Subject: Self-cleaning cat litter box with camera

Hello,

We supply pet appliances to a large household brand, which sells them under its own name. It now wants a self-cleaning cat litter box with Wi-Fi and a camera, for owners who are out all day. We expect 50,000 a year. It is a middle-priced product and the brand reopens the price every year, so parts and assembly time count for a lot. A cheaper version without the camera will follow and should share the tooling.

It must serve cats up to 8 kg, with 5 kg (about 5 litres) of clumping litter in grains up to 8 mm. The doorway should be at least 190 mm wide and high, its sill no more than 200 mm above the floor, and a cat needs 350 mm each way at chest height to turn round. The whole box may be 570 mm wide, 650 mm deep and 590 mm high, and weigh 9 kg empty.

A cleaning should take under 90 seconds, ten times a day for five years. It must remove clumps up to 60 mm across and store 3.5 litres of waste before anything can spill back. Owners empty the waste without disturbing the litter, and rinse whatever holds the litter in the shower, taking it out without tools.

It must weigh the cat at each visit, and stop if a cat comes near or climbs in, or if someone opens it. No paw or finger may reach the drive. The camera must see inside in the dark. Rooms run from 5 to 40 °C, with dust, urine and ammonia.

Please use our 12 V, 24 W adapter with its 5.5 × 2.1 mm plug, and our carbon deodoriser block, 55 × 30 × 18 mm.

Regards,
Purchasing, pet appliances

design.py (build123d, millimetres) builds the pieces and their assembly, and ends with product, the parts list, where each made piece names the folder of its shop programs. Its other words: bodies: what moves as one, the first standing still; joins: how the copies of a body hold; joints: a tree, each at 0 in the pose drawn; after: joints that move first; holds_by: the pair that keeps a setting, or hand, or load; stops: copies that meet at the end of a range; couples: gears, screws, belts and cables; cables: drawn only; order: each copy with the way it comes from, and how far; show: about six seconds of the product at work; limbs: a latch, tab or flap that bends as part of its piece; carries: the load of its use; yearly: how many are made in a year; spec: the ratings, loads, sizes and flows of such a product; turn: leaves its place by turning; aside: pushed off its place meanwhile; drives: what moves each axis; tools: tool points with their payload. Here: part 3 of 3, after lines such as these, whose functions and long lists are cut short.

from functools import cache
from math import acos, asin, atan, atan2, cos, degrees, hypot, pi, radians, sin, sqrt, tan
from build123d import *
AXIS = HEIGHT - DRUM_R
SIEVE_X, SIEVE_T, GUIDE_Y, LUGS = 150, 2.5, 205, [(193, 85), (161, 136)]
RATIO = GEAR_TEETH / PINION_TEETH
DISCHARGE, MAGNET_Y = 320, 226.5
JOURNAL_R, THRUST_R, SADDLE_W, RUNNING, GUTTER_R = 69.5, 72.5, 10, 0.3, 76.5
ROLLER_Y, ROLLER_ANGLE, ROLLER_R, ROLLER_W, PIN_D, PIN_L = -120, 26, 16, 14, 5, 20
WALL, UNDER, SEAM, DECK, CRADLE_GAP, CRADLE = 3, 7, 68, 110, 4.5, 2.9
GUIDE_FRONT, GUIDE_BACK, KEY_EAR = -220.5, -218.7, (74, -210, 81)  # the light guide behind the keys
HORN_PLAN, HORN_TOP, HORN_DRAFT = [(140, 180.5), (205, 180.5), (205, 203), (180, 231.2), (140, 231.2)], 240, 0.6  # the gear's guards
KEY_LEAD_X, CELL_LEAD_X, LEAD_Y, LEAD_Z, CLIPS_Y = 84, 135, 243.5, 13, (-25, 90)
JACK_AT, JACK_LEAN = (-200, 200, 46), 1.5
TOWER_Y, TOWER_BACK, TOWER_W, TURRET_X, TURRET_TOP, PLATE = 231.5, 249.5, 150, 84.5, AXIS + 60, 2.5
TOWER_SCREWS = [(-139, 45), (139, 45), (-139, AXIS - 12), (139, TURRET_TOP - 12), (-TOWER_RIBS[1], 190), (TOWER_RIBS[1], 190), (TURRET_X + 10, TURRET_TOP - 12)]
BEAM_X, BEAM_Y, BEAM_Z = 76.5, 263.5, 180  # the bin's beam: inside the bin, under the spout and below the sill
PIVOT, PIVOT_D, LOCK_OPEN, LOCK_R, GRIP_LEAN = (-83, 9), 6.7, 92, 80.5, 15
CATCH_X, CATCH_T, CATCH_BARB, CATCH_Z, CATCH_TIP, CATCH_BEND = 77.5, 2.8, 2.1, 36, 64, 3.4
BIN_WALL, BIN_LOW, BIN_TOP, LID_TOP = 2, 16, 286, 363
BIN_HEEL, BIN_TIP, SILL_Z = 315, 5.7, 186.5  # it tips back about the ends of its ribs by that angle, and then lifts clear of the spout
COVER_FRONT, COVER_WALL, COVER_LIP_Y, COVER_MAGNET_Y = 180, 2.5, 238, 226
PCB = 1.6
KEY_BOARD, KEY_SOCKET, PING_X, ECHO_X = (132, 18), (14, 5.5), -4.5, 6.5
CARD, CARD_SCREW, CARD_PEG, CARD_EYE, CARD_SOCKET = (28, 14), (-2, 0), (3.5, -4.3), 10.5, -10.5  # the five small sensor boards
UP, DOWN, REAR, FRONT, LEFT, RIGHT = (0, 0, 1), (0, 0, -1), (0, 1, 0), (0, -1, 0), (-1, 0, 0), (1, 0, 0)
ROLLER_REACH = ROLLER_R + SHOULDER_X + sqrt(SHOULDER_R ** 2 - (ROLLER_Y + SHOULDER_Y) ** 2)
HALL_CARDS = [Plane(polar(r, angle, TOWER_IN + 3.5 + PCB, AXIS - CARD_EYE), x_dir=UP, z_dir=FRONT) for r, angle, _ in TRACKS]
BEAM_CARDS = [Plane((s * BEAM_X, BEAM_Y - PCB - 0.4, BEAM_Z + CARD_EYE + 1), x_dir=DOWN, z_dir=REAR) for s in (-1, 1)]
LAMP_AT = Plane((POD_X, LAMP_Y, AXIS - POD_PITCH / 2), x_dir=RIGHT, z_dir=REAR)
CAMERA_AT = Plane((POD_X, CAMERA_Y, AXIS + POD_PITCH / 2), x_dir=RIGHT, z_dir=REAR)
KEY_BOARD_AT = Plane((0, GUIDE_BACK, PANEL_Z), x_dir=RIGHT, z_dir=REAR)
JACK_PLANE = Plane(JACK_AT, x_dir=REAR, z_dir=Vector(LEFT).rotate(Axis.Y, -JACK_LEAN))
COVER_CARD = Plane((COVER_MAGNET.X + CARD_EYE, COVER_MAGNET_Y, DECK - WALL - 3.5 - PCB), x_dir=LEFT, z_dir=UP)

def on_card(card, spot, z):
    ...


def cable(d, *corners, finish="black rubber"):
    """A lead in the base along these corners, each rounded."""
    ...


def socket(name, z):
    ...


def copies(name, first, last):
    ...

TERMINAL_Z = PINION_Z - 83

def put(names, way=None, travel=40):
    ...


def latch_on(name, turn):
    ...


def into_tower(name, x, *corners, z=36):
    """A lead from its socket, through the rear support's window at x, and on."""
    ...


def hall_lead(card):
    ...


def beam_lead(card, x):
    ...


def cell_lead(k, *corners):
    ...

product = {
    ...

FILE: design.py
    "limbs": [{"name": "catch", "of": "Rear support-1", "box": [[CATCH_X - CATCH_BARB - 0.5, TOWER_Y - 1, AXIS + 1], [CATCH_X + CATCH_T + 0.5, TOWER_BACK, AXIS + CATCH_TIP + 1]],
               "at": [CATCH_X + CATCH_T / 2, TOWER_Y + SADDLE_W / 2, AXIS + 1], "axis": REAR, "range": [0, CATCH_BEND]}],
    "stops": [{"joint": "lock", "at": at, "between": ["Drum lock-1", "Rear support-1"]} for at in (0, LOCK_OPEN)],
    "couples": [{"follows": "pinion", "drive": "drum", "ratio": -RATIO, "between": ["Pinion-1", "Drum gear-1"]},
                *({"follows": f"{side} roller", "drive": "drum", "ratio": 1 - ROLLER_REACH / ROLLER_R, "between": [f"Roller-{k}", "Drum shell-1"], "friction": True} for k, side in ((1, "left"), (2, "right")))],
    # 2.3 N m and 7 rpm at the pinion, through 139:21 at 90%; the driver's current limit sets the peak; the worm locks itself
    "drives": [{"joint": "drum", "by": ["Gearmotor-1", "Gearmotor shaft-1"], "rated": 13.7, "peak": 20, "speed": 6.3}],
    "tools": [{"on": "Sieve-1", "at": [-SIEVE_X, 0, AXIS - 124], "payload_kg": 5}],
    "carries": [{"on": ["Liner-1"], "newtons": 130}],  # 5 kg of litter and a cat of 8 kg; the cat is in only while the drum stands at home
    # Rails: 12 V 2 A from the adapter, by the socket, a 2 A fuse and a series diode; 5 V 1 A from a step-down converter; 3.3 V 0.5 A from a regulator on the 5 V.
    # Gearmotor: 12 V 0.7 A, from the H-bridge, which limits it to 0.94 A; a shunt reports its current. Lead "motor".
    # Cover sensor: 3.3 V; it gates both inputs of the H-bridge, so an open cover cuts the drive. Lead "cover".
    # Home and discharge sensors, bin emitter and receiver: 3.3 V, to pins of the controller. Leads of those names.
    # Load cells: four half bridges in a ring, on the 24-bit converter. Leads "cell 1" to "cell 4".
    # Key board, with the approach sensor: 3.3 V and I2C. Lead "keys". Camera: 5 V 0.5 A and a serial line. Lead "camera".
    # Lamps: 5 V 0.1 A; the camera's infrared pair is always lit, the others are off unless driven. Lead "lamp". The ultraviolet pair is near-ultraviolet, which hardly sterilises
    # Plugs at the main board: supply JST VH 2, motor XH 2, load cells ZH 3, sensors PH 3 with one pin-out, lamp PH 4, camera PH 5, keys PH 8.
    "cables": [
        cable(3, JACK_PLANE.offset(-13).origin, socket("power", JACK_AT[2]), socket("power", 21)),
        cable(1.5, socket("motor", 21) - (1.25, 0, 0), socket("motor", 38) - (1.25, 0, 0), (-21.25, 236, 38), (-19, 246, TERMINAL_Z), (-4.6, 248.7, TERMINAL_Z), finish="red rubber"),
        cable(1.5, socket("motor", 21) + (1.25, 0, 0), socket("motor", 31) + (1.25, 0, 0), (-12, 226, 31), (20, 228, 31), (21, 247, TERMINAL_Z), (14.6, 248.7, TERMINAL_Z)),
        into_tower("home", -45, *hall_lead(HALL_CARDS[0])),
        into_tower("discharge", 30, *hall_lead(HALL_CARDS[1]), z=40),
        into_tower("emitter", -57, *beam_lead(BEAM_CARDS[0], -BEAM_X - 6.5)),
        into_tower("receiver", 40, *beam_lead(BEAM_CARDS[1], BEAM_X - 6.5)),
        into_tower("camera", 49, (133, 246, 105), (133, 246, CAMERA_AT.origin.Z + 2), on_card(CAMERA_AT, (15, -2), 3)),
        into_tower("lamp", 58, (140, 243, 90), (140, 243, LAMP_AT.origin.Z), on_card(LAMP_AT, (14, 0), 3)),
        cable(3, on_card(KEY_BOARD_AT, (KEY_SOCKET[0], 7.5), 3.2), (KEY_SOCKET[0], GUIDE_BACK + 3.2, 58), (50, -170, 42), (56, -125, 18),
              (KEY_LEAD_X, -80, LEAD_Z), (KEY_LEAD_X, 130, LEAD_Z), (KEY_LEAD_X, 158, 46), socket("keys", 46), socket("keys", 21)),
        cable(3, on_card(COVER_CARD, (CARD_SOCKET - 2, 0), PCB + 1.4), (-150, COVER_MAGNET_Y, DECK - 5.1), (-135, 200, 44), (-95, 212, 40), (-95, 184, 40),  # slack, to unplug it
              socket("cover", 40), socket("cover", 21)),
        *(cell_lead(k, (s * CELL_LEAD_X, -72, 30), (s * CELL_LEAD_X, -50, LEAD_Z), (s * CELL_LEAD_X, 112, LEAD_Z), (s * 110, 132, 28), (s * 70, 138, 34)) for k, s in ((1, -1), (3, 1))),
        *(cell_lead(k, (s * 100, 160, 36)) for k, s in ((2, -1), (4, 1)))],
    "order": [
        put("Base bottom-1"), put(copies("Load cell", 1, 4), DOWN), put(copies("Cell screw", 1, 8), DOWN), put(copies("Foot", 1, 4), DOWN), put(copies("Foot screw, nylon patch", 1, 4), DOWN),
        put(copies("Foot pad", 1, 4), DOWN), put("Main board-1", UP, 80), put(copies("Main board screw", 1, 4), UP), put("Power socket-1", JACK_PLANE.z_dir, 50), put("Socket nut-1", -JACK_PLANE.z_dir, 20),
        *(step for k in (1, 2) for step in ({"group": f"roller {k}", "steps": [put(f"Roller-{k}"), put(f"Roller pin-{k}", REAR)]}, put(f"@roller {k}", UP, 60))),
        {"group": "pod", "steps": [put("Pod-1"), put("Pod window-1", FRONT), put(["Lamp board-1", "Camera-1"], REAR), put(copies("Pod screw", 1, 4), REAR)]},
        {"group": "back", "steps": [put("Support cover-1"), put(copies("Beam cap", 1, 2), FRONT), put("Heat spreader-1", FRONT), put("Thermal pad-1", FRONT)]},
        {"group": "support", "steps": [put("Rear support-1"), put(["Gearmotor-1", "Gearmotor shaft-1"], REAR, 50), put(copies("Motor screw, nylon patch", 1, 4), FRONT),
                                       put("Drive pin-1", LEFT), put("Pinion-1", FRONT),
                                       put("Pinion washer-1", FRONT), put("Pinion screw, nylon patch-1", FRONT), put("@pod", REAR), put(copies("Pod screw", 5, 6), REAR),
                                       put(["Hall board-1", "Hall board-2", "Emitter board-1", "Receiver board-1"], REAR), put([f"Sensor screw-{k}" for k in (1, 2, 4, 5)], REAR),
                                       put("@back", REAR), put(copies("Support cover screw", 1, len(TOWER_SCREWS)), REAR)]},
        put("@support", UP, 80), put(copies("Support screw", 1, 4), DOWN),
        {"group": "keys", "steps": [put("Light guide-1"), put([*copies("Key", 1, 4), "Sensor window-1"], FRONT), put("Sensor boot-1", REAR), put("Key board-1", REAR)]},
        {"group": "top", "steps": [put("Base top-1"), {"put": ["@keys"], "path": [[0, 2.6, 0], [0, 0, -50]]}, put(copies("Panel screw", 1, 2), DOWN), put("Hall board-3", DOWN, 60), put("Sensor screw-3", DOWN, 60)]},
        put("@top", (0, -tan(radians(HORN_DRAFT)), 1), 340), put(copies("Base screw", 1, 8), DOWN, 100), put(copies("Tie screw", 1, 4), FRONT),
        {"group": "hub", "steps": [put("Rear wall-1"), put("Pod window-2", FRONT), put(copies("Magnet", 1, 2), REAR), put("Scoop-1", FRONT), put(copies("Scoop screw", 1, 3), REAR),
                                   put("Hub collar-1", REAR), put(copies("Collar screw", 1, 4), REAR)]},

        {"group": "bed", "steps": [put("Liner frame-1"), put("Liner-1", DOWN, 110)]},
        {"group": "drum", "steps": [put("Drum shell-1"), put("@bed", UP, 270), put(copies("Liner screw", 1, 9), UP), put("@hub", UP, 160), put("Sieve-1", UP, 220),
                                    put("Drum shell-2", UP, 270), put("Nose screw-1", DOWN), latch_on("Latch-1", 0), latch_on("Latch-2", 180), put("Entrance ring-1", FRONT),
                                    put("Drum gear-1", REAR, 60), put(copies("Gear screw", 1, 6), REAR)]},
        put("Drum lock-1", REAR), put("Lock washer-1", REAR), put("Lock screw-1", REAR), {**put("@drum", UP, 330), "aside": {"Drum lock-1": [-170, 0, 5]}},
        {**put("Bin-1", Vector(UP).rotate(Axis.X, -BIN_TIP), 350), "turn": {"at": [0, BIN_HEEL, BIN_LOW], "axis": LEFT, "angle": BIN_TIP}}, put("Bin lid-1", UP, 90), put("Deodoriser-1", UP),
        {"group": "cover", "steps": [put("Rear cover-1"), put("Magnet-3", DOWN, 20)]}, put("@cover", UP, 430)],
    # Sift, lift the clumps and let them slide out, come home, and rock to level the bed; at the drive's speed this takes 75 seconds
    "show": [{"light": True, "seconds": 0.3}, {"move": {"drum": 130}, "seconds": 1.6}, {"move": {"drum": DISCHARGE}, "seconds": 2}, {"move": {"drum": 390}, "seconds": 1.1},
             {"move": {"drum": 335}, "seconds": 0.8}, {"move": {"drum": 360}, "seconds": 0.5}],
    "spec": {"size": [513.4, 581.9, 530], "grams": 8050, "volts": 12, "watts": 24,
             "work": [{"drive": "pinion", "by": "motor", "out": "drum", "travel": 360 / RATIO, "newtons": 10000, "rated": 2300}]},
}
